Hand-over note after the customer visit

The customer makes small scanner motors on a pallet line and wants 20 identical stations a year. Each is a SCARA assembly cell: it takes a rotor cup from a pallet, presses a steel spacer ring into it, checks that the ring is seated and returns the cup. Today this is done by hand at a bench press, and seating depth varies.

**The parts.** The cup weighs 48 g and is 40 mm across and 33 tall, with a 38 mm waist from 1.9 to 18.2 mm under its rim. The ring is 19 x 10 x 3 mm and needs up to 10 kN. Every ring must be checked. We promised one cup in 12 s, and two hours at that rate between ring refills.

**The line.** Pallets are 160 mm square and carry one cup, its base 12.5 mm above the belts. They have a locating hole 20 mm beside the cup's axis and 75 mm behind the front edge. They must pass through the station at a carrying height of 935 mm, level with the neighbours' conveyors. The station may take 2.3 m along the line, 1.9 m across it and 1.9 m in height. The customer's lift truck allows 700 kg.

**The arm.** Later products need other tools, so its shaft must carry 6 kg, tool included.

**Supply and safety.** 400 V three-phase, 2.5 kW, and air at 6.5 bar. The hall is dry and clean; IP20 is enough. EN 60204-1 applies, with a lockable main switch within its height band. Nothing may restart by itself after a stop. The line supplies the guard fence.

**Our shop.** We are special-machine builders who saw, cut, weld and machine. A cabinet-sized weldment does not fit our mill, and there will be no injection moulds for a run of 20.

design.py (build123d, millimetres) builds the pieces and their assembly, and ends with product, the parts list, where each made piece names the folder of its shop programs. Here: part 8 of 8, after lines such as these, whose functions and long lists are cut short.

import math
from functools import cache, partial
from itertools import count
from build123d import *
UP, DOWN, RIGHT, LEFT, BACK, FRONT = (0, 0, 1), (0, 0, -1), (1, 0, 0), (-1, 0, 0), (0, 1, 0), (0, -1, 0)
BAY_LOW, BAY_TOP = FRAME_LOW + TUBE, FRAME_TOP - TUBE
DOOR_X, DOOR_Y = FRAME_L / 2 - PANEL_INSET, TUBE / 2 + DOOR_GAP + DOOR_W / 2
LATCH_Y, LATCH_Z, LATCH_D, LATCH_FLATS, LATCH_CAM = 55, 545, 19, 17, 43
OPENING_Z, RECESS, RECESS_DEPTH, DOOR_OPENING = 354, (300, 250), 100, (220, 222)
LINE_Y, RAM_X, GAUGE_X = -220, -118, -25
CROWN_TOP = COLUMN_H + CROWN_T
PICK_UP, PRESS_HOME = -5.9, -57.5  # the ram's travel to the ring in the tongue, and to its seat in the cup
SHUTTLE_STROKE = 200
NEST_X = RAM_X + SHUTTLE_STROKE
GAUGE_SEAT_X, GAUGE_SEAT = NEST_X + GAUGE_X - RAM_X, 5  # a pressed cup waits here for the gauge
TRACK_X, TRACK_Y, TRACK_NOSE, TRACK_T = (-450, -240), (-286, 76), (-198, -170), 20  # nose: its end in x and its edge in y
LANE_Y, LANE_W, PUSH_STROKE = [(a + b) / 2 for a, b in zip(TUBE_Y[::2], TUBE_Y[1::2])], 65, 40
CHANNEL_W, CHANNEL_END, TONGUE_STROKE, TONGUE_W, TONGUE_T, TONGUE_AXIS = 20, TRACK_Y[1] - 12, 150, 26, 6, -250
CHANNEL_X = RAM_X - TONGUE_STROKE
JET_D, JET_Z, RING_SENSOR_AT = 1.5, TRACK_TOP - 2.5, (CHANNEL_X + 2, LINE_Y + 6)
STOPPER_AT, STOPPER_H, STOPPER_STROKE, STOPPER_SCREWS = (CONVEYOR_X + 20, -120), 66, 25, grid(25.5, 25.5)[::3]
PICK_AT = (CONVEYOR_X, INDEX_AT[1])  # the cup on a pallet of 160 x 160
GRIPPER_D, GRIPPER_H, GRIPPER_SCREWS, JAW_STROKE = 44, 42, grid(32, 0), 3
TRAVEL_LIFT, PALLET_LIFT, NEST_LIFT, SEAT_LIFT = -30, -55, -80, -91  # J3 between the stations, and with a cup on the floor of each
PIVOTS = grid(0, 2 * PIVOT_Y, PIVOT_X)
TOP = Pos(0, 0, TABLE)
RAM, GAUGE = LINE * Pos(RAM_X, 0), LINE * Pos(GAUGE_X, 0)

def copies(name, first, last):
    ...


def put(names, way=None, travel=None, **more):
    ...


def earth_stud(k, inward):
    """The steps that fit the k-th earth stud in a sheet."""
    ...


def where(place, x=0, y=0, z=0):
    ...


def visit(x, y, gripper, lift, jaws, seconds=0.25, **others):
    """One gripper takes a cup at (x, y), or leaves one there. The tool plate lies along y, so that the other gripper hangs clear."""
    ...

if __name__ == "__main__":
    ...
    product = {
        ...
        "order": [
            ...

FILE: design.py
            put(copies("Pallet stop screw", 1, 4), UP, 73),
            {"group": "outlet panel", "steps": [
                put(["Outlet panel-1"]),
                *earth_stud(3, FRONT),
                put(["Fan duct-2"], FRONT, 30),
                put(["Fan guard-1"], UP, 300),
                put(["Fan-1"], FRONT, 30),
                put(copies("Fan spacer", 1, 4), FRONT, 30),
                put(["Fan guard-2"], FRONT, 30),
                put(copies("Fan screw", 1, 4), FRONT, 68),
                put(copies("Small nut", 3, 6), path=[(0, 4, 0), (0, 0, 300)]),
            ]},
            put(["@outlet panel"], BACK, 140),
            {"group": "rear wall", "steps": [
                put(["Rear panel-1"]),
                *earth_stud(2, FRONT),
                put(["Switch handle-1", "Switch knob-1"], BACK, 25),
                put(["Button nut-2"], FRONT, 20),
                put(["Filter fan-1"], BACK, 100),
                put(copies("Filter fan screw", 1, 4), BACK, 15),
                put(copies("Filter fan nut", 1, 4), FRONT, 12),
            ]},
            put(["@rear wall"], BACK, 110),
            put(copies("Panel screw", 6, 15), BACK, 15),
            {"group": "end wall", "steps": [
                put(["End panel-1"]),
                *earth_stud(4, RIGHT),
                put(copies("Gland", 1, 4), LEFT, 20),
                put(copies("Gland nut", 1, 4), RIGHT, 15),
                put(["Stop button-1"], LEFT, 60),
                put(["Button nut-1"], RIGHT, 60),
                put(["Reset button-1", "Start button-1", "Halt button-1", "Mode switch-1"], LEFT, 60),
                put(copies("Button nut", 3, 6), RIGHT, 60),
                put(["Pendant socket-1"], LEFT, 25),
                put(["Socket nut-1"], RIGHT, 20),
                put(["Bridging plug-1"], LEFT, 25),
            ]},
            put(["@end wall"], LEFT, 60),
            put(copies("Panel screw", 16, 19), LEFT, 15),
            {"group": "front door", "steps": [
                put(["Front door-1"]),
                put(["Recess-1"], LEFT, 30),
                put(copies("Grommet", 1, 2), RIGHT, 12),
                put(["Air unit-1"], RIGHT, 120),
                put(copies("Air unit screw", 1, 2), LEFT, 13),
            ]},
            put(["@front door"], RIGHT, 130),
            put(["Rear door-1"], RIGHT, 50),
            put(copies("Lock", 1, 2), RIGHT, 70),
            put(copies("Lock nut", 1, 2), LEFT, 60),
            put(["Lock cam-1"], path=[(-80, 0, 0), (0, DOOR_Y + LATCH_Y, 0), (0, 0, OPENING_Z - LATCH_Z), (300, 0, 0)]),
            put(["Lock cam-2"], path=[(-80, 0, 0), (0, DOOR_Y - LATCH_Y, 0), (0, 0, OPENING_Z - LATCH_Z), (300, 0, 0)]),
            put(copies("Door washer", 1, 2), RIGHT, 40),
            *[put([f"Pivot screw-{k + 1}"], path=[(0, 0, lift), (-140, 0, 0), (0, DOOR_Y - y, 0), (0, 0, OPENING_Z - z - lift), (300, 0, 0)])
              for k, (z, lift, y) in enumerate((z, lift, y) for z, lift in ((BAY_LOW, 18), (BAY_TOP, -18)) for _, y in PIVOTS)],
        ],
        "show": [
            # A pallet runs to the stop and is pinned, and the first gripper takes its cup. A pusher stays forward and closes its lane while the jet blows a ring into the tongue.
            {"move": {"conveyor": -180, "pusher 1": PUSH_STROKE}, "seconds": 0.3},
            *visit(*PICK_AT, 1, PALLET_LIFT, 0, 0.6, index=STOPPER_STROKE, tongue=TONGUE_STROKE),
            # The punch takes the ring. The second gripper lifts the pressed cup out of the nest, and the first sets the new one in.
            {"move": {"ram": PICK_UP, "pusher 1": 0}, "seconds": 0.1},
            *visit(NEST_X, LINE_Y, 2, NEST_LIFT, 0, 0.6, ram=0),
            *visit(NEST_X, LINE_Y, 1, NEST_LIFT, JAW_STROKE, tongue=0),
            # The first lifts the gauged cup out of its seat, and the second sets the pressed one there.
            *visit(GAUGE_SEAT_X, LINE_Y, 1, SEAT_LIFT, 0),
            *visit(GAUGE_SEAT_X, LINE_Y, 2, SEAT_LIFT, JAW_STROKE),
            # The shuttle runs in, the ram seats the ring and the gauge measures, while the gauged cup goes back to the pallet.
            *visit(*PICK_AT, 1, PALLET_LIFT, JAW_STROKE, 0.7, shuttle=-SHUTTLE_STROKE),
            {"move": {"ram": PRESS_HOME, "gauge": -83, "index": 0, "pallet stop": -STOPPER_STROKE, "lift": 0, "jaw 1": 0, "jaw 2": 0}, "seconds": 0.6},
            {"move": {"ram": 0, "gauge": 0, "conveyor": -360}, "seconds": 0.4},
            {"move": {"shuttle": 0, "conveyor": -540, "pallet stop": 0, "shoulder": 0, "elbow": 0, "roll": 0}, "seconds": 0.6},
        ],
        "spec": {"grams": 550000,
                 "volts": 400, "watts": 2500, "ip": 20,
                 "flows": [{"of": "air", "bar": 6, "in": where(TOP, CHANNEL_X, TRACK_Y[1] - 7, JET_Z), "out": where(TOP, CHANNEL_X, CHANNEL_END + 1, JET_Z), "bore": 1.3}],
                 "loads": [{"on": "Anvil-1", "newtons": 10000, "way": DOWN}, {"on": "Crown-1", "newtons": 10000, "way": UP, "at": where(RAM, z=CROWN_TOP)}]},
    }
